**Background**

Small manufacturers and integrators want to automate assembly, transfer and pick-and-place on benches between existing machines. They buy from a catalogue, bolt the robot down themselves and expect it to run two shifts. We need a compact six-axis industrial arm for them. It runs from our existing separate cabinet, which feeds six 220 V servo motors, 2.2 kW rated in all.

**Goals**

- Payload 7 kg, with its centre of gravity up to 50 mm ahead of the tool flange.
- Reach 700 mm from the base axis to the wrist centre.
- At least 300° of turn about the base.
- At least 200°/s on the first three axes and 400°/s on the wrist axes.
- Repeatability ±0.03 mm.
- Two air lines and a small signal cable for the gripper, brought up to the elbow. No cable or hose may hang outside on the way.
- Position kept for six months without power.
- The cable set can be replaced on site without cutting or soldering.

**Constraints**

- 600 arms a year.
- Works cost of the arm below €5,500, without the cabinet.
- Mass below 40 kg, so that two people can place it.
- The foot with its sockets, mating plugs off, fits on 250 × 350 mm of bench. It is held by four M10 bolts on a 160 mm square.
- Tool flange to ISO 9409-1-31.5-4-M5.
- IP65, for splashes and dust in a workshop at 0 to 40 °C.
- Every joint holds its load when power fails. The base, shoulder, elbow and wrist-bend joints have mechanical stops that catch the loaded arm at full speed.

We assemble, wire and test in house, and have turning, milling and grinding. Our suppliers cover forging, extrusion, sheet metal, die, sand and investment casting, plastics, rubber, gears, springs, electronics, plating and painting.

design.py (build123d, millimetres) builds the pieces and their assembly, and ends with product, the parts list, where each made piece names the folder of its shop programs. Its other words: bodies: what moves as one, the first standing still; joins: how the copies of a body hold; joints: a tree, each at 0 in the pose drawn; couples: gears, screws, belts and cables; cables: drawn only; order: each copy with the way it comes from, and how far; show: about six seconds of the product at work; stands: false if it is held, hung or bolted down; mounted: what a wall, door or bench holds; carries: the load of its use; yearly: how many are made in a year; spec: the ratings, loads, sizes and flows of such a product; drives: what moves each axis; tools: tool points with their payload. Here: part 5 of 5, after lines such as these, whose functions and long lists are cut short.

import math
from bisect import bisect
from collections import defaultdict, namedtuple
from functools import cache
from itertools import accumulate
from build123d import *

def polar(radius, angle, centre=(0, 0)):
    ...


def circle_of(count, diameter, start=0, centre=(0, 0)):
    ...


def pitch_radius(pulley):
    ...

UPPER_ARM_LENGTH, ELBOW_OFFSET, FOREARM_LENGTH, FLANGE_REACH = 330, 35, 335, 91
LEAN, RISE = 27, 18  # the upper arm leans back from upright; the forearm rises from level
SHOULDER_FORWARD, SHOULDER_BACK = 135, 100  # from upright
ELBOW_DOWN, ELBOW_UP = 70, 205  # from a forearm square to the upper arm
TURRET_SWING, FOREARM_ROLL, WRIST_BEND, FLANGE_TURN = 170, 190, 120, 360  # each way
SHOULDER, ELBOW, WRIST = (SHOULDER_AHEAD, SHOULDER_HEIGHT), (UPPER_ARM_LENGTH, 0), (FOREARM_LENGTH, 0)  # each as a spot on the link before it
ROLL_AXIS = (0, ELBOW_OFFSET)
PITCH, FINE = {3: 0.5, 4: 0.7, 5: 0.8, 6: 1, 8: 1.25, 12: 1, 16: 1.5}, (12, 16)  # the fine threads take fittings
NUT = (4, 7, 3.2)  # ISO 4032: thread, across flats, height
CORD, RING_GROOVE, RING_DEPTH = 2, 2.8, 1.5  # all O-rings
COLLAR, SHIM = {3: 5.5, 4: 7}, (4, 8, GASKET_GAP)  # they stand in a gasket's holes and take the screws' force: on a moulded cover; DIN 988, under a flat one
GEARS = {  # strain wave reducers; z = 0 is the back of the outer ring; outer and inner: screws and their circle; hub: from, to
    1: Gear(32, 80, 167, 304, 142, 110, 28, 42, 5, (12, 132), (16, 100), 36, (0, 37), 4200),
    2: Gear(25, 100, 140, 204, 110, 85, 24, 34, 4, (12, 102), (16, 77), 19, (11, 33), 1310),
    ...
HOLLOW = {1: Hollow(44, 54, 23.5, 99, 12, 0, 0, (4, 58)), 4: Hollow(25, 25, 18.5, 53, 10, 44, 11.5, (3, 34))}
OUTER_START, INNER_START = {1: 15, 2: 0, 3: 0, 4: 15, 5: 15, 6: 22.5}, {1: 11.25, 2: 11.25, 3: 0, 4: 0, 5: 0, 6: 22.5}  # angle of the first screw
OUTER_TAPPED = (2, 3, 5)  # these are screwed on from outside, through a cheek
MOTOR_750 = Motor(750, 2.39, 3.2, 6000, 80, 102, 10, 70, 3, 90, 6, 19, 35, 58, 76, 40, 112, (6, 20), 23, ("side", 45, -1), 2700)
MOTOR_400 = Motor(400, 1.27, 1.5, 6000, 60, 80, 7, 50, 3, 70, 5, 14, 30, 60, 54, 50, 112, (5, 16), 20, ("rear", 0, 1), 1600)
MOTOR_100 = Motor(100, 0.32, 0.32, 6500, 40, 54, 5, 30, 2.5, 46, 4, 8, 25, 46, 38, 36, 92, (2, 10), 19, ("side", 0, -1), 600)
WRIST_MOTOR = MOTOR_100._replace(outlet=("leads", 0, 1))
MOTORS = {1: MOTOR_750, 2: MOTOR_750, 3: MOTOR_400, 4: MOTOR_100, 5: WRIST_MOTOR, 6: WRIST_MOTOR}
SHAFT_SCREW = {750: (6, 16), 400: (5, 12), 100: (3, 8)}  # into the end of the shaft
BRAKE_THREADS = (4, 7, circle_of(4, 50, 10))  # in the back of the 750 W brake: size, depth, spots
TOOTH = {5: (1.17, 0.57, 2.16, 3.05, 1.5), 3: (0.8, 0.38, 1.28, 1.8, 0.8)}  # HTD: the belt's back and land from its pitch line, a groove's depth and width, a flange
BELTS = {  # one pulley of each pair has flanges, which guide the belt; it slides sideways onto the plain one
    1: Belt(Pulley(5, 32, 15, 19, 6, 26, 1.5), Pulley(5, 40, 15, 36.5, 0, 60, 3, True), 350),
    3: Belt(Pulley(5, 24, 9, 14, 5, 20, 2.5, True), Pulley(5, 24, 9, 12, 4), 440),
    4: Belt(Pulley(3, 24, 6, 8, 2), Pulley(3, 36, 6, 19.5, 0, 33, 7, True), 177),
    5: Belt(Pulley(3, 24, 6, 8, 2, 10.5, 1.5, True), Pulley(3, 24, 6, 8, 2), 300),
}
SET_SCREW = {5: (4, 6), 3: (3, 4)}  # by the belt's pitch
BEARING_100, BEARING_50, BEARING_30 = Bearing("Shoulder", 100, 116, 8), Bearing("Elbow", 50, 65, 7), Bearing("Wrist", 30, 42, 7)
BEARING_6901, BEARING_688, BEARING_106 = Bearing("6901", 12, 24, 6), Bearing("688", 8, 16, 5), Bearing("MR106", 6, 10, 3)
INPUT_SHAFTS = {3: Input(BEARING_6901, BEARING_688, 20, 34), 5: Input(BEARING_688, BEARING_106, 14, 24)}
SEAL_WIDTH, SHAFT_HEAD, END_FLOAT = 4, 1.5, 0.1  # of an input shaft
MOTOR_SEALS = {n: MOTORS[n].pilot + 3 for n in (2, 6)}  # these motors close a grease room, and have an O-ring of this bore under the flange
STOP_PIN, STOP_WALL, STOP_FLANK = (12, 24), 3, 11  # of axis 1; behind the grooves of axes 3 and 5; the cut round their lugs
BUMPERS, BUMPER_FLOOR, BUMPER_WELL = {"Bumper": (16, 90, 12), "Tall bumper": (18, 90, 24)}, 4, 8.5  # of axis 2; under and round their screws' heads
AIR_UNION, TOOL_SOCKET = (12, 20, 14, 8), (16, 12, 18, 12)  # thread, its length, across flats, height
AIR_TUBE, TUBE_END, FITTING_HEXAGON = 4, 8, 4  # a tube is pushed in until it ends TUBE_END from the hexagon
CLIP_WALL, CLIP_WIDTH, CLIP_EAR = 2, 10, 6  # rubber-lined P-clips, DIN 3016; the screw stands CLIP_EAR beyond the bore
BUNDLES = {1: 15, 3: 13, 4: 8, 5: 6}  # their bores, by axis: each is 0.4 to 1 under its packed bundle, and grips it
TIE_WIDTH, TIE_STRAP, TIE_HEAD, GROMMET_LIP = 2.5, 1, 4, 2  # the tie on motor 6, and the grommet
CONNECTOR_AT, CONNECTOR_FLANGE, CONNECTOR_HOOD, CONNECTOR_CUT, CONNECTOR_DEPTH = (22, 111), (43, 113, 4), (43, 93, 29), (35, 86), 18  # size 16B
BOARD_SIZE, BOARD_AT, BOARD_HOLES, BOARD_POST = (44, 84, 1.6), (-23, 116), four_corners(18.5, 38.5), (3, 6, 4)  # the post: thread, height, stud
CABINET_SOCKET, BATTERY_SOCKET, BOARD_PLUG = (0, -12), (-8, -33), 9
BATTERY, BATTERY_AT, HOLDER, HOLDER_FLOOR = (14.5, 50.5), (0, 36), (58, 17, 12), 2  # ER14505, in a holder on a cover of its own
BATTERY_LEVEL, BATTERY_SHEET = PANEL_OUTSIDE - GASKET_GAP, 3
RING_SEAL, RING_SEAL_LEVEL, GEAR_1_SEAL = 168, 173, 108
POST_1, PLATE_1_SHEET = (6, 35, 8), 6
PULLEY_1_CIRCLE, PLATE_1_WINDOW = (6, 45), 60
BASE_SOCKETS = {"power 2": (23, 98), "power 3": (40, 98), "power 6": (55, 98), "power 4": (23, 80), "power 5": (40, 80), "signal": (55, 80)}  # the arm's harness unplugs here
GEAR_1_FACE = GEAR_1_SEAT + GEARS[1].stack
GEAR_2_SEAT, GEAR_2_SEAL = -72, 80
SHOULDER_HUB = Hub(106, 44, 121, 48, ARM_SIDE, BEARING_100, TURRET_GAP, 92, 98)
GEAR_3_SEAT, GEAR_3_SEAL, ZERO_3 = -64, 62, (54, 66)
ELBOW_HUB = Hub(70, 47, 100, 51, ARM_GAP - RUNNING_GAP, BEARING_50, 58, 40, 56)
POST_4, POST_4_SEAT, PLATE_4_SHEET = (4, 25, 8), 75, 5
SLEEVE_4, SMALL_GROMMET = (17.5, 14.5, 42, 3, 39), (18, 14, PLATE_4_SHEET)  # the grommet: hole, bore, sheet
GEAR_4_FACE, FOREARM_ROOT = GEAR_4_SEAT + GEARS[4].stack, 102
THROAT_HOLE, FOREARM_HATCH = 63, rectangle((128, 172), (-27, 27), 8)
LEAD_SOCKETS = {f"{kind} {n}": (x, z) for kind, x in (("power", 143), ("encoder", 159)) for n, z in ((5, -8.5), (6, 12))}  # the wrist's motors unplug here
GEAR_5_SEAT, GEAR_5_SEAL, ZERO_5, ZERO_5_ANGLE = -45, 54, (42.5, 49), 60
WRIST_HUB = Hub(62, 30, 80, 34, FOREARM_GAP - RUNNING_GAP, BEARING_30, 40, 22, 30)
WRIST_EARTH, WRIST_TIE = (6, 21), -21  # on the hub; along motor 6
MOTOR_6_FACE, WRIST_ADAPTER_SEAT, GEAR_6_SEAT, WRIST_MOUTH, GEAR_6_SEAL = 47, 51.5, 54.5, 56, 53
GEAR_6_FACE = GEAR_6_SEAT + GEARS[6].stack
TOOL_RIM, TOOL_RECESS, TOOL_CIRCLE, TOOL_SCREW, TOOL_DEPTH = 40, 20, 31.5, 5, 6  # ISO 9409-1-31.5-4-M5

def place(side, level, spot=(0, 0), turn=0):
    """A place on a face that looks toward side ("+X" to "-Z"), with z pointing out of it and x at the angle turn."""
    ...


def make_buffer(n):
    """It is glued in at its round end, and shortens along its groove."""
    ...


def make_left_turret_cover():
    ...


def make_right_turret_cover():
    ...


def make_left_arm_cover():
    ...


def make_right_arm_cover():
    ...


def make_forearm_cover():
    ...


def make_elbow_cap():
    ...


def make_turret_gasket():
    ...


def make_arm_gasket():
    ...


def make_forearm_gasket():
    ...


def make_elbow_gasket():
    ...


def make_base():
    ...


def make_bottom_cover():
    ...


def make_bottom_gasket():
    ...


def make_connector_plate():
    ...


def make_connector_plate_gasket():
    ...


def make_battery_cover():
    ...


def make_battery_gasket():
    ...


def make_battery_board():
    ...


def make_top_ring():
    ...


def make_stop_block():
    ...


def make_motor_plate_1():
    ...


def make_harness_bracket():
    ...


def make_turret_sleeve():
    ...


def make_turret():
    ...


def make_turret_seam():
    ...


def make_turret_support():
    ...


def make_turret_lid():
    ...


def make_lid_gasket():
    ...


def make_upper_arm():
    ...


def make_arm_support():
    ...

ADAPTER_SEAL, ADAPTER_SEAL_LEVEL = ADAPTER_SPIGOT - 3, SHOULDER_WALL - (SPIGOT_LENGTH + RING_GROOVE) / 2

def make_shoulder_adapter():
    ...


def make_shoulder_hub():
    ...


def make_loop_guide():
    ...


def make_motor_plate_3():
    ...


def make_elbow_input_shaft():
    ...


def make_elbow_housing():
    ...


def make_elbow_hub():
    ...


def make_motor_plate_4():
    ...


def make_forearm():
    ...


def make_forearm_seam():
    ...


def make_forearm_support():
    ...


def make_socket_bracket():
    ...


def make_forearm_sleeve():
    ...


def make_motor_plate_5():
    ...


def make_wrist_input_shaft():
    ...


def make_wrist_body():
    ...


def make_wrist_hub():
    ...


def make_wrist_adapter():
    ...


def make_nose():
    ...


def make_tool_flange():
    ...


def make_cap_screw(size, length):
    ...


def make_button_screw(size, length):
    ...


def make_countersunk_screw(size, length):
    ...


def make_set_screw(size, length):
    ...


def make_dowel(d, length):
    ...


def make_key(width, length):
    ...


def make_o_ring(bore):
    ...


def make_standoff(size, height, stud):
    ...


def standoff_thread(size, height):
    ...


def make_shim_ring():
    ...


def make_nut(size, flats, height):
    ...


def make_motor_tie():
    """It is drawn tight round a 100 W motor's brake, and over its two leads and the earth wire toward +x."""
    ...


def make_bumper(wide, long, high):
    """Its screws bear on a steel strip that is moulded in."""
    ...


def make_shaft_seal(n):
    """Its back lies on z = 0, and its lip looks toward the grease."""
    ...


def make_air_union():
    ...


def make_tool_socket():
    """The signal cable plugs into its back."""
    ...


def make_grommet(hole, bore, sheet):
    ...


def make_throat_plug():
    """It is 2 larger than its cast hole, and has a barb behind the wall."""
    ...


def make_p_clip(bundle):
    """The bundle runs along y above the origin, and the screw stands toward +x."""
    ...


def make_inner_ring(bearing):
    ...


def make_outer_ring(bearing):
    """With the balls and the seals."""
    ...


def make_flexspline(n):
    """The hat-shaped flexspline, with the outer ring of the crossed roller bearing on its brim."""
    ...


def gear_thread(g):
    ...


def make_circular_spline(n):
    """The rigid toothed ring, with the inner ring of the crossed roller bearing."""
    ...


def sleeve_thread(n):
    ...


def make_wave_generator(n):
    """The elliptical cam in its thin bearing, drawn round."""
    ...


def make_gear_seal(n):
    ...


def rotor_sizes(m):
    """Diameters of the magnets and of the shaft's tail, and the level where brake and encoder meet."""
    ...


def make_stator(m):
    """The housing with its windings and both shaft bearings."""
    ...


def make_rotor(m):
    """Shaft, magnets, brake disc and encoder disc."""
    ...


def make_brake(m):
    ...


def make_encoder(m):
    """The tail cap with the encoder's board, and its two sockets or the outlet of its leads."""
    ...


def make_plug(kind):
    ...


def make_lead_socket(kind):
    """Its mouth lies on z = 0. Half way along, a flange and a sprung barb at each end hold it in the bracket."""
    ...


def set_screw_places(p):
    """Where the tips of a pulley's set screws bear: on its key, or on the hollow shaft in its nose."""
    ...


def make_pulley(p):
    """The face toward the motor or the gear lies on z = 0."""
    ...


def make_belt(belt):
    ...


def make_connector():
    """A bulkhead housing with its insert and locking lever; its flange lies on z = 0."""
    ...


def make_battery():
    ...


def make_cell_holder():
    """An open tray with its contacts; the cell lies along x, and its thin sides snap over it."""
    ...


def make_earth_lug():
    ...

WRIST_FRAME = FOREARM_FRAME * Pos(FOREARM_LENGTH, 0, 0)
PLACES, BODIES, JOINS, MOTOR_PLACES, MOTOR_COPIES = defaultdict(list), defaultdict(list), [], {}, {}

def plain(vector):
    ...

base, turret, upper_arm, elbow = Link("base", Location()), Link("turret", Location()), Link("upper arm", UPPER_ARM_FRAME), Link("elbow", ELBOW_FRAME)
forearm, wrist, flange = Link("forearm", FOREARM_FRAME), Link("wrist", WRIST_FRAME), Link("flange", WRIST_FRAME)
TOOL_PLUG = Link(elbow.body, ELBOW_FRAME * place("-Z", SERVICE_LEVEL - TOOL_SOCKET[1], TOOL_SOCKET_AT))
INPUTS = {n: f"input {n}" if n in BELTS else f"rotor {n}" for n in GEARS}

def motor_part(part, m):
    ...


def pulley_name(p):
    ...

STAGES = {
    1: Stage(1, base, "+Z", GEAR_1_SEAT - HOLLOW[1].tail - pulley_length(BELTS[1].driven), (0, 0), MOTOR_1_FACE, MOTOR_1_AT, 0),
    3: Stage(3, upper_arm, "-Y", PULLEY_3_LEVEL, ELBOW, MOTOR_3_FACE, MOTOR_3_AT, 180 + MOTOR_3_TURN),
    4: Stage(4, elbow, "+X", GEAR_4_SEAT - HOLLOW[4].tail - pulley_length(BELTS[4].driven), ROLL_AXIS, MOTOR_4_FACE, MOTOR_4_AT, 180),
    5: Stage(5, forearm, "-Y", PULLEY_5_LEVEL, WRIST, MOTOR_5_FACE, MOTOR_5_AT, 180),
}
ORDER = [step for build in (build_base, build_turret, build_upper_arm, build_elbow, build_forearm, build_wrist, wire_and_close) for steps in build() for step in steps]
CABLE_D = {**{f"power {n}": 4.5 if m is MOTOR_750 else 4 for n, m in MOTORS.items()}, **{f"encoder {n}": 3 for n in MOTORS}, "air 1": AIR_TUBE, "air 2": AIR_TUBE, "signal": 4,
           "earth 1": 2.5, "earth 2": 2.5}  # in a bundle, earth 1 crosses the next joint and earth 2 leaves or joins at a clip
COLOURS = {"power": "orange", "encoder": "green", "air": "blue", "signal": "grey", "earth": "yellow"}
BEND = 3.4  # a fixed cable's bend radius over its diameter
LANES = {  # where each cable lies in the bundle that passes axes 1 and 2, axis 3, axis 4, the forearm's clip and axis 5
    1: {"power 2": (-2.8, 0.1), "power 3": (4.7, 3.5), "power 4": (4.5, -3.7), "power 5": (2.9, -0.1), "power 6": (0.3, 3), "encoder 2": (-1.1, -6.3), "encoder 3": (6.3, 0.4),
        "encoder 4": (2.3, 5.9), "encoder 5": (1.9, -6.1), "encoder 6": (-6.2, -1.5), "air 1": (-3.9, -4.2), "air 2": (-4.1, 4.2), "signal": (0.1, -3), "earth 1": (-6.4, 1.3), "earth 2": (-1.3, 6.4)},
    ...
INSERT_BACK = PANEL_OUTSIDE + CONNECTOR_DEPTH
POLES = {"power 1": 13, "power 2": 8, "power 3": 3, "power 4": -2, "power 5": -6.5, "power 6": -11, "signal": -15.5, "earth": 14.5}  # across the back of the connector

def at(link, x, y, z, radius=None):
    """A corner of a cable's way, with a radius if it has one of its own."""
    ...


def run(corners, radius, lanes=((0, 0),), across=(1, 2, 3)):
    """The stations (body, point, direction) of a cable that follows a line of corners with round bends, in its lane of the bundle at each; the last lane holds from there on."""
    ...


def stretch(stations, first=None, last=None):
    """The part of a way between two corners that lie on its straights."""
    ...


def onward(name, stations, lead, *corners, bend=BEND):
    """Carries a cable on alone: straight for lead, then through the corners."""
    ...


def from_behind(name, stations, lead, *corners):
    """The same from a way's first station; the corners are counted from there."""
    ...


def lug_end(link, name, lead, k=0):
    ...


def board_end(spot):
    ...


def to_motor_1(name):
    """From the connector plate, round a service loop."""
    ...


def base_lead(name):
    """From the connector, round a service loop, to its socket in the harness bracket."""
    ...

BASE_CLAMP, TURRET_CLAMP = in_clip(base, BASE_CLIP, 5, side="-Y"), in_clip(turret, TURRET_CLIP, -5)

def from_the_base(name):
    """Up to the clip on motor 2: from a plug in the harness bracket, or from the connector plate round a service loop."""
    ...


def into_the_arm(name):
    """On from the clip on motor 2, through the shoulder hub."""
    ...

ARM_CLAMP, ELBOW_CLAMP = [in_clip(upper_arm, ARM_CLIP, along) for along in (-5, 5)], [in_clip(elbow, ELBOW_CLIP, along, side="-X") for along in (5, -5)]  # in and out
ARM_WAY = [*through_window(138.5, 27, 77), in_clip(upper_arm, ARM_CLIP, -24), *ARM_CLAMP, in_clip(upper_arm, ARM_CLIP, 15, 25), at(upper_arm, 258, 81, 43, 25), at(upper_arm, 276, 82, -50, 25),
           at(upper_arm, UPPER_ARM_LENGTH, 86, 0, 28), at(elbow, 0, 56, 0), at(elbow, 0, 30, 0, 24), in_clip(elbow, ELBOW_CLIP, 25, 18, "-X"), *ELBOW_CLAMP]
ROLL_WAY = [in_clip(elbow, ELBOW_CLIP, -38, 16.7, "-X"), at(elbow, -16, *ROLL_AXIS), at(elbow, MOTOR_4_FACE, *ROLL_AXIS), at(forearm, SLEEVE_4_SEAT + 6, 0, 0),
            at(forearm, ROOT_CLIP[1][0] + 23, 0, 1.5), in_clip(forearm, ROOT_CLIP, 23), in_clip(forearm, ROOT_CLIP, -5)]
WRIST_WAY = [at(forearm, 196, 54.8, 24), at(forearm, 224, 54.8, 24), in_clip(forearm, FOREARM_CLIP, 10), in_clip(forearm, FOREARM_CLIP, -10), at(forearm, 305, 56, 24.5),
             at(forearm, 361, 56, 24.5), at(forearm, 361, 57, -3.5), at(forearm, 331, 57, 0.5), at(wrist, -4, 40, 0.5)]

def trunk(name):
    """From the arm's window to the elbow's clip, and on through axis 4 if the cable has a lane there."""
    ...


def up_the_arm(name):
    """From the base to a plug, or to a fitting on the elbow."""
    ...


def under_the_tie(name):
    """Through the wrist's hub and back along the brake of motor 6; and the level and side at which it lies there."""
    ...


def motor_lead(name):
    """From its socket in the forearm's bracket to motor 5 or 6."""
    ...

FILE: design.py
def earth_wires():
    """Each has a ring terminal with a screw of its own, and passes the clips on both sides of every joint that it crosses."""
    first, second = "earth 1", "earth 2"
    radius, x, pole = BEND * CABLE_D[first], INSERT_BACK + CABLE_D[first] / 2, CONNECTOR_AT[0] + POLES["earth"]
    wrist_way, y, z = under_the_tie(first)
    from_forearm = run([*lug_end(forearm, "forearm", 10, 1)[::-1], at(forearm, 130, 10, 18), at(forearm, 130, 54, 18), at(forearm, 150, 54, 21)], radius)
    from_arm = from_behind(first, stretch(trunk(first), ARM_CLAMP[0]), 12, *lug_end(upper_arm, "upper arm", 29, 1))
    from_elbow = from_behind(second, stretch(trunk(second), ELBOW_CLAMP[0]), 14, at(elbow, -57, -3, 16), *lug_end(elbow, "elbow", 12, 1))
    return [
        run([*lug_end(base, "plate", 9.5)[::-1], at(base, x + 2, 44, 80), at(base, x, pole, CONNECTOR_AT[1] - 4)], radius),
        run([*lug_end(base, "base", 24)[::-1], at(base, -125, 50, 110), at(base, -50, 52, 110), at(base, -50, 52, 88), at(base, -132, 50, 88), at(base, x, pole, CONNECTOR_AT[1] + 4)], radius),
        onward(second, stretch(from_the_base(second), last=TURRET_CLAMP), 14, *lug_end(turret, "turret", 8)),
        onward(second, into_the_arm(first) + stretch(trunk(second), last=ARM_CLAMP[1]), 22, *lug_end(upper_arm, "upper arm", 14)),
        onward(first, from_arm, 12, *lug_end(elbow, "elbow", 14)),
        onward(second, from_elbow, 32, *lug_end(forearm, "forearm", 10)),
        onward(first, from_forearm + wrist_way, 40 - y, at(wrist, -31, y, z), at(wrist, -28, 23, WRIST_EARTH[1]), *lug_end(wrist, "wrist", 7)),
    ]


def cable(d, colour, stations):
    spaced = [s for k, s in enumerate(stations) if k == 0 or (s[1] - stations[k - 1][1]).length > 1.5]
    return {"d": d, "finish": f"{colour} plastic", "through": [[body, plain(point), plain(way)] for body, point, way in spaced]}


WAYS = [(name, up_the_arm(name) if name in LANES[1] else to_motor_1(name)) for name in CABLE_D if not name.startswith("earth")]
WAYS += [(name, base_lead(name)) for name in BASE_SOCKETS] + [(name, motor_lead(name)) for name in LEAD_SOCKETS] + [("earth 1", way) for way in earth_wires()]
CABLES = [cable(CABLE_D[name], COLOURS[name.split()[0]], way) for name, way in WAYS]
CABLES += [
    cable(1.5, "red", run([at(base, BATTERY_LEVEL + HOLDER[2], BATTERY_AT[0] + HOLDER[0] / 2 - 2, BATTERY_AT[1]), at(base, -140, 27, BATTERY_AT[1]), at(base, -140, -36, 30), at(base, -134, -30, 50),
                           at(base, -134, -6, 50), at(base, -132, -8, 83), *board_end(BATTERY_SOCKET)], 5)),
    cable(3, "grey", run([at(base, INSERT_BACK, CONNECTOR_AT[0] - 10, CONNECTOR_AT[1] + 4), at(base, INSERT_BACK + 17, CONNECTOR_AT[0] - 10, CONNECTOR_AT[1] + 4), *board_end(CABINET_SOCKET)], 10.2)),
]


if __name__ == "__main__":
    assembly = Compound(children=[
        *[spot * make_base() for spot in PLACES["Base"]],  # Base
        *[spot * make_top_ring() for spot in PLACES["Top ring"]],  # Top ring
        *[spot * make_buffer(1) for spot in PLACES["Buffer 1"]],  # Buffer 1
        *[spot * make_flexspline(1) for spot in PLACES["Flexspline 1"]],  # Flexspline 1
        *[spot * make_gear_seal(1) for spot in PLACES["Gear seal 1"]],  # Gear seal 1
        *[spot * make_circular_spline(1) for spot in PLACES["Circular spline 1"]],  # Circular spline 1
        *[spot * make_wave_generator(1) for spot in PLACES["Wave generator 1"]],  # Wave generator 1
        *[spot * make_pulley(BELTS[1].driven) for spot in PLACES["Pulley 5M 40 bore 36.5"]],  # Pulley 5M 40 bore 36.5
        *[spot * make_standoff(*POST_1) for spot in PLACES["Standoff M6x35"]],  # Standoff M6x35
        *[spot * make_belt(BELTS[1]) for spot in PLACES["Belt 1"]],  # Belt 1
        *[spot * make_motor_plate_1() for spot in PLACES["Motor plate 1"]],  # Motor plate 1
        *[spot * make_stator(MOTOR_750) for spot in PLACES["Stator 750 W"]],  # Stator 750 W
        *[spot * make_brake(MOTOR_750) for spot in PLACES["Brake 750 W"]],  # Brake 750 W
        *[spot * make_encoder(MOTOR_750) for spot in PLACES["Encoder 750 W"]],  # Encoder 750 W
        *[spot * make_rotor(MOTOR_750) for spot in PLACES["Rotor 750 W"]],  # Rotor 750 W
        *[spot * make_pulley(BELTS[1].motor) for spot in PLACES["Plain pulley 5M 32 bore 19"]],  # Plain pulley 5M 32 bore 19
        *[spot * make_harness_bracket() for spot in PLACES["Harness bracket"]],  # Harness bracket
        *[spot * make_stop_block() for spot in PLACES["Stop block"]],  # Stop block
        *[spot * make_turret() for spot in PLACES["Turret"]],  # Turret
        *[spot * make_dowel(*STOP_PIN) for spot in PLACES["Stop pin 12x24"]],  # Stop pin 12x24
        *[spot * make_turret_sleeve() for spot in PLACES["Turret sleeve"]],  # Turret sleeve
        *[spot * make_lid_gasket() for spot in PLACES["Lid gasket"]],  # Lid gasket
        *[spot * make_shim_ring() for spot in PLACES["Shim ring"]],  # Shim ring
        *[spot * make_turret_lid() for spot in PLACES["Turret lid"]],  # Turret lid
        *[spot * make_bumper(*BUMPERS["Bumper"]) for spot in PLACES["Bumper"]],  # Bumper
        *[spot * make_bumper(*BUMPERS["Tall bumper"]) for spot in PLACES["Tall bumper"]],  # Tall bumper
        *[spot * make_upper_arm() for spot in PLACES["Upper arm"]],  # Upper arm
        *[spot * make_outer_ring(BEARING_6901) for spot in PLACES["6901 bearing outer ring"]],  # 6901 bearing outer ring
        *[spot * make_inner_ring(BEARING_6901) for spot in PLACES["6901 bearing inner ring"]],  # 6901 bearing inner ring
        *[spot * make_flexspline(2) for spot in PLACES["Flexspline 2"]],  # Flexspline 2
        *[spot * make_gear_seal(2) for spot in PLACES["Gear seal 2"]],  # Gear seal 2
        *[spot * make_circular_spline(2) for spot in PLACES["Circular spline 2"]],  # Circular spline 2
        *[spot * make_wave_generator(2) for spot in PLACES["Wave generator 2"]],  # Wave generator 2
        *[spot * make_shoulder_adapter() for spot in PLACES["Shoulder adapter"]],  # Shoulder adapter
        *[spot * make_shoulder_hub() for spot in PLACES["Shoulder hub"]],  # Shoulder hub
        *[spot * make_turret_support() for spot in PLACES["Turret support"]],  # Turret support
        *[spot * make_outer_ring(BEARING_100) for spot in PLACES["Shoulder bearing outer ring"]],  # Shoulder bearing outer ring
        *[spot * make_inner_ring(BEARING_100) for spot in PLACES["Shoulder bearing inner ring"]],  # Shoulder bearing inner ring
        *[spot * make_turret_seam() for spot in PLACES["Turret seam"]],  # Turret seam
        *[spot * make_elbow_input_shaft() for spot in PLACES["Elbow input shaft"]],  # Elbow input shaft
        *[spot * make_outer_ring(BEARING_688) for spot in PLACES["688 bearing outer ring"]],  # 688 bearing outer ring
        *[spot * make_inner_ring(BEARING_688) for spot in PLACES["688 bearing inner ring"]],  # 688 bearing inner ring
        *[spot * make_shaft_seal(3) for spot in PLACES["Shaft seal 12"]],  # Shaft seal 12
        *[spot * make_pulley(BELTS[3].driven) for spot in PLACES["Plain pulley 5M 24 bore 12"]],  # Plain pulley 5M 24 bore 12
        *[spot * make_elbow_housing() for spot in PLACES["Elbow housing"]],  # Elbow housing
        *[spot * make_flexspline(3) for spot in PLACES["Flexspline 3"]],  # Flexspline 3
        *[spot * make_gear_seal(3) for spot in PLACES["Gear seal 3"]],  # Gear seal 3
        *[spot * make_circular_spline(3) for spot in PLACES["Circular spline 3"]],  # Circular spline 3
        *[spot * make_wave_generator(3) for spot in PLACES["Wave generator 3"]],  # Wave generator 3
        *[spot * make_flexspline(4) for spot in PLACES["Flexspline 4"]],  # Flexspline 4
        *[spot * make_gear_seal(4) for spot in PLACES["Gear seal 4"]],  # Gear seal 4
        *[spot * make_circular_spline(4) for spot in PLACES["Circular spline 4"]],  # Circular spline 4
        *[spot * make_wave_generator(4) for spot in PLACES["Wave generator 4"]],  # Wave generator 4
        *[spot * make_pulley(BELTS[4].driven) for spot in PLACES["Pulley 3M 36 bore 19.5"]],  # Pulley 3M 36 bore 19.5
        *[spot * make_standoff(*POST_4) for spot in PLACES["Standoff M4x25"]],  # Standoff M4x25
        *[spot * make_belt(BELTS[4]) for spot in PLACES["Belt 4"]],  # Belt 4
        *[spot * make_motor_plate_4() for spot in PLACES["Motor plate 4"]],  # Motor plate 4
        *[spot * make_stator(MOTOR_100) for spot in PLACES["Stator 100 W"]],  # Stator 100 W
        *[spot * make_brake(MOTOR_100) for spot in PLACES["Brake 100 W"]],  # Brake 100 W
        *[spot * make_encoder(MOTOR_100) for spot in PLACES["Encoder 100 W"]],  # Encoder 100 W
        *[spot * make_rotor(MOTOR_100) for spot in PLACES["Rotor 100 W"]],  # Rotor 100 W
        *[spot * make_pulley(BELTS[5].driven) for spot in PLACES["Plain pulley 3M 24 bore 8"]],  # Plain pulley 3M 24 bore 8
        *[spot * make_grommet(*SMALL_GROMMET) for spot in PLACES["Small grommet"]],  # Small grommet
        *[spot * make_elbow_hub() for spot in PLACES["Elbow hub"]],  # Elbow hub
        *[spot * make_air_union() for spot in PLACES["Air union"]],  # Air union
        *[spot * make_tool_socket() for spot in PLACES["Tool socket"]],  # Tool socket
        *[spot * make_buffer(3) for spot in PLACES["Buffer 3"]],  # Buffer 3
        *[spot * make_arm_support() for spot in PLACES["Arm support"]],  # Arm support
        *[spot * make_outer_ring(BEARING_50) for spot in PLACES["Elbow bearing outer ring"]],  # Elbow bearing outer ring
        *[spot * make_inner_ring(BEARING_50) for spot in PLACES["Elbow bearing inner ring"]],  # Elbow bearing inner ring
        *[spot * make_motor_plate_3() for spot in PLACES["Motor plate 3"]],  # Motor plate 3
        *[spot * make_stator(MOTOR_400) for spot in PLACES["Stator 400 W"]],  # Stator 400 W
        *[spot * make_brake(MOTOR_400) for spot in PLACES["Brake 400 W"]],  # Brake 400 W
        *[spot * make_encoder(MOTOR_400) for spot in PLACES["Encoder 400 W"]],  # Encoder 400 W
        *[spot * make_rotor(MOTOR_400) for spot in PLACES["Rotor 400 W"]],  # Rotor 400 W
        *[spot * make_pulley(BELTS[3].motor) for spot in PLACES["Pulley 5M 24 bore 14"]],  # Pulley 5M 24 bore 14
        *[spot * make_belt(BELTS[3]) for spot in PLACES["Belt 3"]],  # Belt 3
        *[spot * make_forearm() for spot in PLACES["Forearm"]],  # Forearm
        *[spot * make_forearm_sleeve() for spot in PLACES["Forearm sleeve"]],  # Forearm sleeve
        *[spot * make_throat_plug() for spot in PLACES["Throat plug"]],  # Throat plug
        *[spot * make_wrist_input_shaft() for spot in PLACES["Wrist input shaft"]],  # Wrist input shaft
        *[spot * make_outer_ring(BEARING_106) for spot in PLACES["MR106 bearing outer ring"]],  # MR106 bearing outer ring
        *[spot * make_inner_ring(BEARING_106) for spot in PLACES["MR106 bearing inner ring"]],  # MR106 bearing inner ring
        *[spot * make_shaft_seal(5) for spot in PLACES["Shaft seal 8"]],  # Shaft seal 8
        *[spot * make_wrist_body() for spot in PLACES["Wrist body"]],  # Wrist body
        *[spot * make_flexspline(5) for spot in PLACES["Flexspline 5"]],  # Flexspline 5
        *[spot * make_gear_seal(5) for spot in PLACES["Gear seal 5"]],  # Gear seal 5
        *[spot * make_circular_spline(5) for spot in PLACES["Circular spline 5"]],  # Circular spline 5
        *[spot * make_wave_generator(5) for spot in PLACES["Wave generator 5"]],  # Wave generator 5
        *[spot * make_wrist_adapter() for spot in PLACES["Wrist adapter"]],  # Wrist adapter
        *[spot * make_encoder(WRIST_MOTOR) for spot in PLACES["Encoder 100 W with leads"]],  # Encoder 100 W with leads
        *[spot * make_motor_tie() for spot in PLACES["Motor tie"]],  # Motor tie
        *[spot * make_flexspline(6) for spot in PLACES["Flexspline 6"]],  # Flexspline 6
        *[spot * make_gear_seal(6) for spot in PLACES["Gear seal 6"]],  # Gear seal 6
        *[spot * make_circular_spline(6) for spot in PLACES["Circular spline 6"]],  # Circular spline 6
        *[spot * make_wave_generator(6) for spot in PLACES["Wave generator 6"]],  # Wave generator 6
        *[spot * make_nose() for spot in PLACES["Nose"]],  # Nose
        *[spot * make_tool_flange() for spot in PLACES["Tool flange"]],  # Tool flange
        *[spot * make_earth_lug() for spot in PLACES["Earth lug"]],  # Earth lug
        *[spot * make_wrist_hub() for spot in PLACES["Wrist hub"]],  # Wrist hub
        *[spot * make_buffer(5) for spot in PLACES["Buffer 5"]],  # Buffer 5
        *[spot * make_forearm_support() for spot in PLACES["Forearm support"]],  # Forearm support
        *[spot * make_outer_ring(BEARING_30) for spot in PLACES["Wrist bearing outer ring"]],  # Wrist bearing outer ring
        *[spot * make_inner_ring(BEARING_30) for spot in PLACES["Wrist bearing inner ring"]],  # Wrist bearing inner ring
        *[spot * make_forearm_seam() for spot in PLACES["Forearm seam"]],  # Forearm seam
        *[spot * make_motor_plate_5() for spot in PLACES["Motor plate 5"]],  # Motor plate 5
        *[spot * make_pulley(BELTS[5].motor) for spot in PLACES["Pulley 3M 24 bore 8"]],  # Pulley 3M 24 bore 8
        *[spot * make_belt(BELTS[5]) for spot in PLACES["Belt 5"]],  # Belt 5
        *[spot * make_plug("power") for spot in PLACES["Power plug"]],  # Power plug
        *[spot * make_plug("slim power") for spot in PLACES["Slim power plug"]],  # Slim power plug
        *[spot * make_plug("encoder") for spot in PLACES["Encoder plug"]],  # Encoder plug
        *[spot * make_plug("signal") for spot in PLACES["Signal plug"]],  # Signal plug
        *[spot * make_loop_guide() for spot in PLACES["Loop guide"]],  # Loop guide
        *[spot * make_p_clip(BUNDLES[1]) for spot in PLACES["P-clip 15"]],  # P-clip 15
        *[spot * make_p_clip(BUNDLES[3]) for spot in PLACES["P-clip 13"]],  # P-clip 13
        *[spot * make_p_clip(BUNDLES[4]) for spot in PLACES["P-clip 8"]],  # P-clip 8
        *[spot * make_p_clip(BUNDLES[5]) for spot in PLACES["P-clip 6"]],  # P-clip 6
        *[spot * make_socket_bracket() for spot in PLACES["Socket bracket"]],  # Socket bracket
        *[spot * make_lead_socket("power") for spot in PLACES["Power socket"]],  # Power socket
        *[spot * make_lead_socket("slim power") for spot in PLACES["Slim power socket"]],  # Slim power socket
        *[spot * make_lead_socket("encoder") for spot in PLACES["Encoder socket"]],  # Encoder socket
        *[spot * make_lead_socket("signal") for spot in PLACES["Signal socket"]],  # Signal socket
        *[spot * make_connector_plate_gasket() for spot in PLACES["Connector plate gasket"]],  # Connector plate gasket
        *[spot * make_connector_plate() for spot in PLACES["Connector plate"]],  # Connector plate
        *[spot * make_connector() for spot in PLACES["Connector"]],  # Connector
        *[spot * make_standoff(*BOARD_POST) for spot in PLACES["Standoff M3x6"]],  # Standoff M3x6
        *[spot * make_battery_board() for spot in PLACES["Battery board"]],  # Battery board
        *[spot * make_battery_gasket() for spot in PLACES["Battery gasket"]],  # Battery gasket
        *[spot * make_battery_cover() for spot in PLACES["Battery cover"]],  # Battery cover
        *[spot * make_cell_holder() for spot in PLACES["Cell holder"]],  # Cell holder
        *[spot * make_battery() for spot in PLACES["Battery"]],  # Battery
        *[spot * make_bottom_gasket() for spot in PLACES["Bottom gasket"]],  # Bottom gasket
        *[spot * make_bottom_cover() for spot in PLACES["Bottom cover"]],  # Bottom cover
        *[spot * make_turret_gasket() for spot in PLACES["Turret gasket"]],  # Turret gasket
        *[spot * make_right_turret_cover() for spot in PLACES["Right turret cover"]],  # Right turret cover
        *[spot * make_left_turret_cover() for spot in PLACES["Left turret cover"]],  # Left turret cover
        *[spot * make_arm_gasket() for spot in PLACES["Arm gasket"]],  # Arm gasket
        *[spot * make_right_arm_cover() for spot in PLACES["Right arm cover"]],  # Right arm cover
        *[spot * make_left_arm_cover() for spot in PLACES["Left arm cover"]],  # Left arm cover
        *[spot * make_elbow_gasket() for spot in PLACES["Elbow gasket"]],  # Elbow gasket
        *[spot * make_elbow_cap() for spot in PLACES["Elbow cap"]],  # Elbow cap
        *[spot * make_forearm_gasket() for spot in PLACES["Forearm gasket"]],  # Forearm gasket
        *[spot * make_forearm_cover() for spot in PLACES["Forearm cover"]],  # Forearm cover
        *[spot * make_button_screw(3, 8) for spot in PLACES["Button screw M3x8"]],  # Button screw M3x8
        *[spot * make_button_screw(4, 8) for spot in PLACES["Button screw M4x8"]],  # Button screw M4x8
        *[spot * make_button_screw(4, 10) for spot in PLACES["Button screw M4x10"]],  # Button screw M4x10
        *[spot * make_button_screw(4, 14) for spot in PLACES["Button screw M4x14"]],  # Button screw M4x14
        *[spot * make_cap_screw(3, 6) for spot in PLACES["Cap screw M3x6"]],  # Cap screw M3x6
        *[spot * make_cap_screw(3, 8) for spot in PLACES["Cap screw M3x8"]],  # Cap screw M3x8
        *[spot * make_cap_screw(3, 10) for spot in PLACES["Cap screw M3x10"]],  # Cap screw M3x10
        *[spot * make_cap_screw(3, 12) for spot in PLACES["Cap screw M3x12"]],  # Cap screw M3x12
        *[spot * make_cap_screw(3, 14) for spot in PLACES["Cap screw M3x14"]],  # Cap screw M3x14
        *[spot * make_cap_screw(3, 25) for spot in PLACES["Cap screw M3x25"]],  # Cap screw M3x25
        *[spot * make_cap_screw(3, 35) for spot in PLACES["Cap screw M3x35"]],  # Cap screw M3x35
        *[spot * make_cap_screw(4, 5) for spot in PLACES["Cap screw M4x5"]],  # Cap screw M4x5
        *[spot * make_cap_screw(4, 6) for spot in PLACES["Cap screw M4x6"]],  # Cap screw M4x6
        *[spot * make_cap_screw(4, 8) for spot in PLACES["Cap screw M4x8"]],  # Cap screw M4x8
        *[spot * make_cap_screw(4, 10) for spot in PLACES["Cap screw M4x10"]],  # Cap screw M4x10
        *[spot * make_cap_screw(4, 12) for spot in PLACES["Cap screw M4x12"]],  # Cap screw M4x12
        *[spot * make_cap_screw(4, 16) for spot in PLACES["Cap screw M4x16"]],  # Cap screw M4x16
        *[spot * make_cap_screw(4, 25) for spot in PLACES["Cap screw M4x25"]],  # Cap screw M4x25
        *[spot * make_cap_screw(5, 12) for spot in PLACES["Cap screw M5x12"]],  # Cap screw M5x12
        *[spot * make_cap_screw(5, 16) for spot in PLACES["Cap screw M5x16"]],  # Cap screw M5x16
        *[spot * make_cap_screw(5, 20) for spot in PLACES["Cap screw M5x20"]],  # Cap screw M5x20
        *[spot * make_cap_screw(5, 40) for spot in PLACES["Cap screw M5x40"]],  # Cap screw M5x40
        *[spot * make_cap_screw(6, 16) for spot in PLACES["Cap screw M6x16"]],  # Cap screw M6x16
        *[spot * make_cap_screw(6, 20) for spot in PLACES["Cap screw M6x20"]],  # Cap screw M6x20
        *[spot * make_countersunk_screw(3, 10) for spot in PLACES["Countersunk screw M3x10"]],  # Countersunk screw M3x10
        *[spot * make_countersunk_screw(3, 12) for spot in PLACES["Countersunk screw M3x12"]],  # Countersunk screw M3x12
        *[spot * make_countersunk_screw(4, 12) for spot in PLACES["Countersunk screw M4x12"]],  # Countersunk screw M4x12
        *[spot * make_nut(*NUT) for spot in PLACES["Nut M4"]],  # Nut M4
        *[spot * make_dowel(4, 8) for spot in PLACES["Dowel 4x8"]],  # Dowel 4x8
        *[spot * make_dowel(5, 10) for spot in PLACES["Dowel 5x10"]],  # Dowel 5x10
        *[spot * make_key(2, 6) for spot in PLACES["Key 2x2x6"]],  # Key 2x2x6
        *[spot * make_key(2, 10) for spot in PLACES["Key 2x2x10"]],  # Key 2x2x10
        *[spot * make_key(4, 10) for spot in PLACES["Key 4x4x10"]],  # Key 4x4x10
        *[spot * make_key(5, 16) for spot in PLACES["Key 5x5x16"]],  # Key 5x5x16
        *[spot * make_key(6, 20) for spot in PLACES["Key 6x6x20"]],  # Key 6x6x20
        *[spot * make_o_ring(WRIST_HUB.bearing.bore - 3) for spot in PLACES["O-ring 27"]],  # O-ring 27
        *[spot * make_o_ring(MOTOR_SEALS[6]) for spot in PLACES["O-ring 33"]],  # O-ring 33
        *[spot * make_o_ring(ELBOW_HUB.bearing.bore - 3) for spot in PLACES["O-ring 47"]],  # O-ring 47
        *[spot * make_o_ring(GEAR_6_SEAL) for spot in PLACES["O-ring 53"]],  # O-ring 53
        *[spot * make_o_ring(GEAR_5_SEAL) for spot in PLACES["O-ring 54"]],  # O-ring 54
        *[spot * make_o_ring(ADAPTER_SEAL) for spot in PLACES["O-ring 60"]],  # O-ring 60
        *[spot * make_o_ring(GEAR_3_SEAL) for spot in PLACES["O-ring 62"]],  # O-ring 62
        *[spot * make_o_ring(MOTOR_SEALS[2]) for spot in PLACES["O-ring 73"]],  # O-ring 73
        *[spot * make_o_ring(GEAR_2_SEAL) for spot in PLACES["O-ring 80"]],  # O-ring 80
        *[spot * make_o_ring(SHOULDER_HUB.bearing.bore - 3) for spot in PLACES["O-ring 97"]],  # O-ring 97
        *[spot * make_o_ring(GEAR_1_SEAL) for spot in PLACES["O-ring 108"]],  # O-ring 108
        *[spot * make_o_ring(RING_SEAL) for spot in PLACES["O-ring 168"]],  # O-ring 168
        *[spot * make_set_screw(3, 4) for spot in PLACES["Set screw M3x4"]],  # Set screw M3x4
        *[spot * make_set_screw(4, 6) for spot in PLACES["Set screw M4x6"]],  # Set screw M4x6
    ])


# ---------------------------------------------------------------- product

def thread(size, start, end, male=False):
    return {"male": male, "d": size, "pitch": PITCH[size], "from": plain(start), "to": plain(end)}


def threads_along_z(size, spots, start, end):
    return [thread(size, (*spot, start), (*spot, end)) for spot in spots]


def gear_pieces(n):
    g, h = GEARS[n], HOLLOW.get(n)
    name = f"strain wave reducer, hat type, {'hollow ' * bool(h)}size {g.size}, {g.ratio} to 1, with crossed roller bearing, {g.average} N m average, {g.peak} N m peak"
    outer = threads_along_z(g.screw, circle_of(*g.outer), 0, gear_thread(g)) if n in OUTER_TAPPED else []
    inner = threads_along_z(g.screw, circle_of(*g.inner, INNER_START[n]), g.stack, g.stack - gear_thread(g))
    inner += threads_along_z(3, circle_of(*h.sleeve_screws), g.stack + h.boss_height, g.stack + h.boss_height - sleeve_thread(n)) if h else []
    cam = threads_along_z(4, circle_of(*PULLEY_1_CIRCLE), -h.tail, 8 - h.tail) if n == 1 else []
    parts = (("Flexspline", "alloy steel", "grey steel", 0.5, outer), ("Circular spline", "bearing steel", "bright steel", 0.36, inner),
             ("Wave generator", "bearing steel", "bright steel", 0.135, cam), ("Gear seal", "rubber NBR", "black rubber", 0.005, []))
    return {f"{part} {n}": {"bought": name, "material": material, "finish": finish, "grams": round(share * g.grams), "threads": holes} for part, material, finish, share, holes in parts}

def motor_pieces(m):
    name = f"AC servo motor 220 V {m.watts} W, {m.frame} mm frame, {m.torque} N m, 3000 rpm, {m.top_speed} at most, with shaft seal, {m.holds} N m 24 V spring brake and multi-turn encoder"
    (size, length), joint = SHAFT_SCREW[m.watts], rotor_sizes(m)[2]
    brake = threads_along_z(BRAKE_THREADS[0], BRAKE_THREADS[2], joint, joint + BRAKE_THREADS[1]) if m is MOTOR_750 else []
    parts = (("Stator", "aluminium and electrical steel", "black paint", 0.56, []), ("Brake", "steel", "black paint", 0.18, brake), ("Encoder", "PBT-GF30", "dark red plastic", 0.04, []),
             ("Rotor", "steel", "bright steel", 0.22, threads_along_z(size, [(0, 0)], m.shaft_length, m.shaft_length + 1 - length)))
    return {motor_part(part, m): {"bought": name, "material": material, "finish": finish, "grams": round(share * m.grams), "threads": holes} for part, material, finish, share, holes in parts}


def pulley_piece(p):
    tip = pitch_radius(p) - TOOTH[p.pitch][1]
    holes = [thread(SET_SCREW[p.pitch][0], (*polar(radius, angle), level), (*polar(tip, angle), level)) for radius, level, angle in set_screw_places(p)]
    return {"bought": f"timing pulley HTD {p.pitch}M, {p.teeth} teeth, {p.belt} mm belt, {'two' if p.flanged else 'no'} flanges, bore {p.bore:g}{', keyway' if p.key else ', recessed to order'}", "material": "aluminium 6061", "finish": "aluminium", "threads": holes}


def bearing_pieces(b):
    name = f"BEARING {b.name}" if b.name.isdigit() else f"sealed {'thin section' if b.bore > 10 else 'miniature'} bearing {b.bore} x {b.d} x {b.width}"
    return {f"{b.name} bearing {part} ring": {"bought": name, "material": "bearing steel", "finish": "ground steel"} for part in ("outer", "inner")}


def standard_part(name):
    """The entry of a screw, nut, dowel, key or O-ring, from its name."""
    kind, size = name.rsplit(" ", 1)
    standard = {"Cap screw": "ISO4762", "Button screw": "ISO7380", "Countersunk screw": "ISO10642", "Set screw": "ISO4026", "Nut": "ISO4032", "Dowel": "ISO2338"}
    if kind in standard:
        return {"bought": f"{standard[kind]} {size}", "finish": "black steel" if kind == "Cap screw" else "stainless steel"}
    if kind == "Key":
        return {"bought": f"parallel key DIN6885 A {size}", "material": "steel C45", "finish": "bright steel"}
    return {"bought": f"ORING {size}x{CORD}", "material": "rubber NBR", "finish": "black rubber"}


MADE = {
    ("aluminium A356", "white paint"): (  # the foundry heat-treats them to T6 before they are machined
        "Base", "Turret", "Turret support", "Upper arm", "Arm support", "Elbow housing", "Forearm", "Forearm support", "Wrist body"),
    ("aluminium 6061-T6", "white paint"): ("Top ring",),
    ("aluminium 5052-H32", "white paint"): ("Connector plate", "Battery cover", "Turret lid"),
    ("aluminium 6061-T6", "aluminium"): ("Shoulder hub", "Elbow hub", "Wrist hub", "Wrist adapter"),
    ("aluminium 6061-T6", "black anodised"): ("Nose",),
    ("steel C45", "blackened steel"): ("Shoulder adapter", "Elbow input shaft", "Wrist input shaft", "Tool flange"),
    ("mild steel S235", "zinc steel"): ("Motor plate 1", "Motor plate 3", "Motor plate 4", "Motor plate 5"),
    ("steel DC01", "zinc steel"): ("Bottom cover", "Harness bracket", "Socket bracket"),
    ("structural steel S355", "zinc steel"): ("Stop block",),
    ("rubber NBR", "black rubber"): ("Buffer 1",),  # 90 Shore A
    ("rubber", "light grey rubber"): ("Buffer 3", "Buffer 5"),  # cast polyurethane sheet, 95 Shore A
    ("acetal (POM)", "white plastic"): ("Turret sleeve", "Forearm sleeve", "Loop guide"),
    ("ABS", "white plastic"): ("Right turret cover", "Left turret cover", "Right arm cover", "Left arm cover", "Forearm cover", "Elbow cap"),
    ("foam", "light grey rubber"): (  # closed-cell EPDM
        "Bottom gasket", "Connector plate gasket", "Battery gasket", "Lid gasket", "Turret gasket", "Arm gasket", "Elbow gasket", "Forearm gasket"),
    ("FR4", "green"): ("Battery board",),
}
PIECES = {name: {"folder": name.lower().replace(" ", "_"), "material": material, "finish": finish} for (material, finish), names in MADE.items() for name in names}
for entries in (*map(gear_pieces, GEARS), *map(motor_pieces, MOTORS.values()), *map(bearing_pieces, (BEARING_100, BEARING_50, BEARING_30, BEARING_6901, BEARING_688, BEARING_106))):
    PIECES |= entries
for n, belt in BELTS.items():
    PIECES |= {pulley_name(p): pulley_piece(p) for p in (belt.motor, belt.driven)}
    PIECES[f"Belt {n}"] = {"bought": f"timing belt HTD {belt.motor.pitch}M, {belt.motor.belt} wide, endless, {belt.length} long", "material": "rubber", "finish": "black rubber", "flexible": True}
for size, height, stud in (POST_1, POST_4, BOARD_POST):
    PIECES[f"Standoff M{size}x{height}"] = {"bought": f"male-female hexagon standoff M{size} x {height} + {stud}", "material": "steel", "finish": "zinc steel", "threads": [
        thread(size, (0, 0, 0), (0, 0, -stud), True), thread(size, (0, 0, height), (0, 0, height - standoff_thread(size, height)))]}
for n, shaft in INPUT_SHAFTS.items():
    PIECES[f"Shaft seal {GEARS[n].bore}"] = {"bought": f"rotary shaft seal {GEARS[n].bore} x {shaft.seal} x {SEAL_WIDTH}, for grease", "material": "rubber NBR", "finish": "black rubber"}
for bore in BUNDLES.values():
    PIECES[f"P-clip {bore}"] = {"bought": f"rubber-lined steel P-clip DIN 3016, {bore} mm, {CLIP_WIDTH} wide, M4", "material": "steel", "finish": "black rubber", "grams": 2 + bore // 3}
for kind, rating in (("Power", "4.2 mm pitch, 600 V 9 A, 20 A peak"), ("Slim power", "3 mm pitch, 600 V 5 A, 10 A peak"), ("Encoder", "2 mm pitch, screened, 50 V 1 A"), ("Signal", "2 mm pitch, 50 V 3 A")):
    for part in ("plug", "socket"):
        PIECES[f"{kind} {part}"] = {"bought": f"keyed latching {kind.lower()} {part}, 6 crimp poles, {rating}", "material": "PA6", "finish": "white plastic" if "power" in kind.lower() else "black plastic"}
for name, (size, length, *_), what in (("Air union", AIR_UNION, f"bulkhead push-in union M12x1 for {AIR_TUBE} mm tube, 10 bar"), ("Tool socket", TOOL_SOCKET, "panel socket M12, 5 poles, 60 V 4 A, IP67, thread M16x1.5")):
    PIECES[name] = {"bought": f"{what}, with seal and blanking plug", "material": "brass", "finish": "nickel", "threads": [thread(size, (0, 0, 0), (0, 0, -length), True)]}
for name, size in BUMPERS.items():
    PIECES[name] = {"bought": "polyurethane bumper {} x {} x {}, 90 Shore A, on a steel strip".format(*size), "material": "TPU", "finish": "light grey rubber"}
for name in ("Turret seam", "Forearm seam"):
    PIECES[name] = {"bought": "bead of neutral silicone sealant", "material": "silicone", "finish": "white plastic"}
PIECES |= {
    "Stop pin 12x24": {"bought": "hardened dowel pin {} x {}, ISO 8734".format(*STOP_PIN), "material": "bearing steel", "finish": "ground steel"},
    "Shim ring": {"bought": "shim ring {} x {} x {}, DIN 988".format(*SHIM), "material": "stainless steel", "finish": "stainless steel"},
    "Throat plug": {"bought": f"rubber blanking plug for a {THROAT_HOLE} mm hole", "material": "rubber NBR", "finish": "light grey rubber"},
    "Connector": {"bought": "heavy-duty connector, bulkhead housing 16B with flange gasket, 72-pole insert and earth, 250 V 10 A", "material": "aluminium", "finish": "light grey paint", "grams": 240},
    "Battery": {"bought": "lithium cell ER14505 3.6 V 2.6 Ah", "material": "steel", "finish": "blue plastic", "grams": 19},
    "Cell holder": {"bought": "self-adhesive AA cell holder with spring contacts, lead and plug", "material": "ABS", "finish": "black plastic"},
    "Earth lug": {"bought": "ring terminal M4, 1.5 mm2", "material": "copper", "finish": "tin"},
    "Small grommet": {"bought": "rubber grommet for a {0} mm hole, {0} x {1}, {2} mm panel".format(*SMALL_GROMMET), "material": "rubber", "finish": "black rubber", "flexible": True},
    "Motor tie": {"bought": f"nylon tie strap {TIE_WIDTH} wide, drawn round three leads and their motor", "material": "PA6", "finish": "black plastic"},
}
PIECES |= {name: standard_part(name) for name in PLACES if name not in PIECES}

# These faces are screwed together on liquid gasket, which seals them and parts again for service; it carries no load
SEALED_FACES = [
    ("Flexspline 1", "Top ring"), ("Circular spline 1", "Turret"), ("Circular spline 2", "Upper arm"), ("Shoulder hub", "Upper arm"), ("Turret support", "Turret"),
    ("Flexspline 2", "Turret"), ("Flexspline 3", "Upper arm"), ("Circular spline 3", "Elbow housing"), ("Elbow hub", "Elbow housing"), ("Arm support", "Upper arm"),
    ("Flexspline 4", "Elbow housing"), ("Circular spline 4", "Forearm"), ("Flexspline 5", "Forearm"), ("Circular spline 5", "Wrist body"), ("Wrist hub", "Wrist body"),
    ("Forearm support", "Forearm"), ("Wrist adapter", "Wrist body"), ("Flexspline 6", "Wrist adapter"), ("Tool flange", "Circular spline 6")]
JOINS += [[f"{first}-1", f"{second}-1", "glue"] for first, second in SEALED_FACES]
# Screws in metal take medium thread locker, which also seals the threads that pass through a wall; those of the ABS covers have a nylon patch instead

# Within 6 degrees of a limit of axis 3 a rolled forearm can reach the upper arm, and near the front limit of axis 2 a bent one the base: the controller guards both
ELBOW_BENT = LEAN - RISE  # the forearm hangs this far below square
AXES = {  # the link it is on, the link it moves, where it lies, its range from the drawn pose, and its speed
    1: (base, turret, place("+Z", GEAR_1_FACE), (-TURRET_SWING, TURRET_SWING), 270),
    2: (turret, upper_arm, place("+Y", 0, SHOULDER), (LEAN - SHOULDER_BACK, LEAN + SHOULDER_FORWARD), 240),
    3: (upper_arm, elbow, place("+Y", 0, ELBOW), (-ELBOW_UP - ELBOW_BENT, ELBOW_DOWN - ELBOW_BENT), 300),
    4: (elbow, forearm, place("+X", GEAR_4_FACE, ROLL_AXIS), (-FOREARM_ROLL, FOREARM_ROLL), 450),
    5: (forearm, wrist, place("+Y", 0, WRIST), (-WRIST_BEND, WRIST_BEND), 450),
    6: (wrist, flange, place("+X", GEAR_6_FACE), (-FLANGE_TURN, FLANGE_TURN), 720),
}
PAYLOAD, EFFICIENCY, OVERLOAD = 7, 0.7, 3  # kg; of the gears; a motor's peak over its rated torque


def hinge(name, on, moves, frame):
    return {"name": name, "type": "hinge", "on": on, "moves": moves, "at": plain(frame.position), "axis": plain(Plane(frame).z_dir)}


JOINTS, COUPLES, DRIVES = [], [], []
for n, (on, moves, spot, limits, speed) in AXES.items():
    axis, carrier, g, m = f"axis {n}", moves if n == 2 else on, GEARS[n], MOTORS[n]
    ratio = g.ratio + (n != 2)  # one more where the flexspline stands with the motor
    JOINTS += [{**hinge(axis, on.body, moves.body, on.frame * spot), "range": list(limits)}, hinge(INPUTS[n], carrier.body, INPUTS[n], on.frame * spot)]
    COUPLES.append({"follows": INPUTS[n], "drive": axis, "ratio": ratio, "between": [f"Wave generator {n}-1", f"{'Flexspline' if n == 2 else 'Circular spline'} {n}-1"], "unit": True})
    if n in BELTS:
        ratio *= BELTS[n].driven.teeth / BELTS[n].motor.teeth
        JOINTS.append(hinge(f"rotor {n}", carrier.body, f"rotor {n}", MOTOR_PLACES[n]))
        COUPLES.append({"follows": f"rotor {n}", "drive": INPUTS[n], "between": [STAGES[n].pulleys["motor"], STAGES[n].pulleys["driven"]], "belt": f"Belt {n}-1"})
    given = math.floor(m.torque * ratio * EFFICIENCY)
    DRIVES.append({"joint": axis, "by": MOTOR_COPIES[n][::3], "rated": min(given, g.average), "peak": min(OVERLOAD * given, g.peak), "speed": speed, "brake": True})


def pose(seconds, *angles):
    return {"move": {f"axis {n}": angle for n, angle in zip(AXES, angles)}, "seconds": seconds}


product = {
    "name": "Compact six-axis industrial arm, 7 kg, 700 mm",
    "yearly": 600,
    "pieces": PIECES,
    "bodies": dict(BODIES),
    "joins": JOINS,
    "joints": JOINTS,
    "couples": COUPLES,
    "drives": DRIVES,
    "tools": [{"on": "Tool flange-1", "at": plain((WRIST_FRAME * Pos(FLANGE_REACH, 0, 0)).position), "payload_kg": PAYLOAD}],
    # Rails, all from the cabinet through the connector, whose 10 A poles are doubled for the two 750 W motors:
    #   220 V three-phase from drives 1 to 6: 4.8 A (14.4 A peak) to motors 1 and 2, 2.8 A (8.4 A) to motor 3, 1.1 A (3.3 A) to motors 4 to 6, on 0.75, 0.35 and 0.2 mm2
    #   24 V from the six brake outputs: 0.42, 0.42, 0.3 and three times 0.26 A
    #   5 V, six separate lines of 0.1 A, from the drives' encoder ports, by the flat cable to the board
    #   3.6 V, 0.3 mA, from the lithium cell through the board's fuse and diode, for the encoders' turn counts
    #   24 V, 2 A, and three signals from the cabinet's tool port to the socket on the elbow; two tubes bring air at 6 bar there
    # Cable "power n" carries motor n's phases, earth and brake pair from the connector; "encoder n" carries 5 V, battery, the data pair and its screen from socket n of the board.
    # Then come the tool's lines, the six leads from the connector to the sockets of the harness bracket, the leads of motors 5 and 6, and the 1.5 mm2 earth wires, one to a lug and screw:
    #   connector to plate, connector to base, plate to turret, plate to upper arm, and on from link to link up to the wrist. The cell's lead and the flat cable are last.
    # All that cross a joint are ETFE robot cable, good for 360 degrees of twist in 500 mm. Lined clips grip them on both sides of it, and are tightened with the joint at mid-travel.
    # The harness is made and tested on the bench. It unplugs in the base, at each motor and in the forearm, and its plugs pass one at a time through every sleeve, hub and window on their way.
    # The loops in the base let the connector plate come 100 mm off. The cabinet holds the fuses.
    # The stop button and the guard switch are wired to the cabinet: on two channels they cut the drives and drop the brakes.
    "cables": CABLES,
    "order": ORDER,
    "show": [pose(1.2, -85, 62, -15, 0, 61, 0), pose(0.5, -85, 80, -14, 0, 42, 0), pose(0.5, -85, 55, -15, 0, 68, 0), pose(1.4, 90, 55, -15, 0, 68, 180),
             pose(0.5, 90, 80, -14, 0, 42, 180), pose(1.1, 20, 30, -25, 120, -60, -180), pose(0.9, 0, 0, 0, 0, 0, 0)],
    "carries": [{"on": ["Tool flange-1"], "newtons": round(9.81 * PAYLOAD)}],
    "stands": False,
    "mounted": ["Base-1"],
    "spec": {"grams": 36000, "volts": 220, "watts": sum(m.watts for m in MOTORS.values()), "ip": 65, "mates": [["Tool flange-1", f"PCD {TOOL_CIRCLE}"], ["Base-1", "holes 160"]]},
}
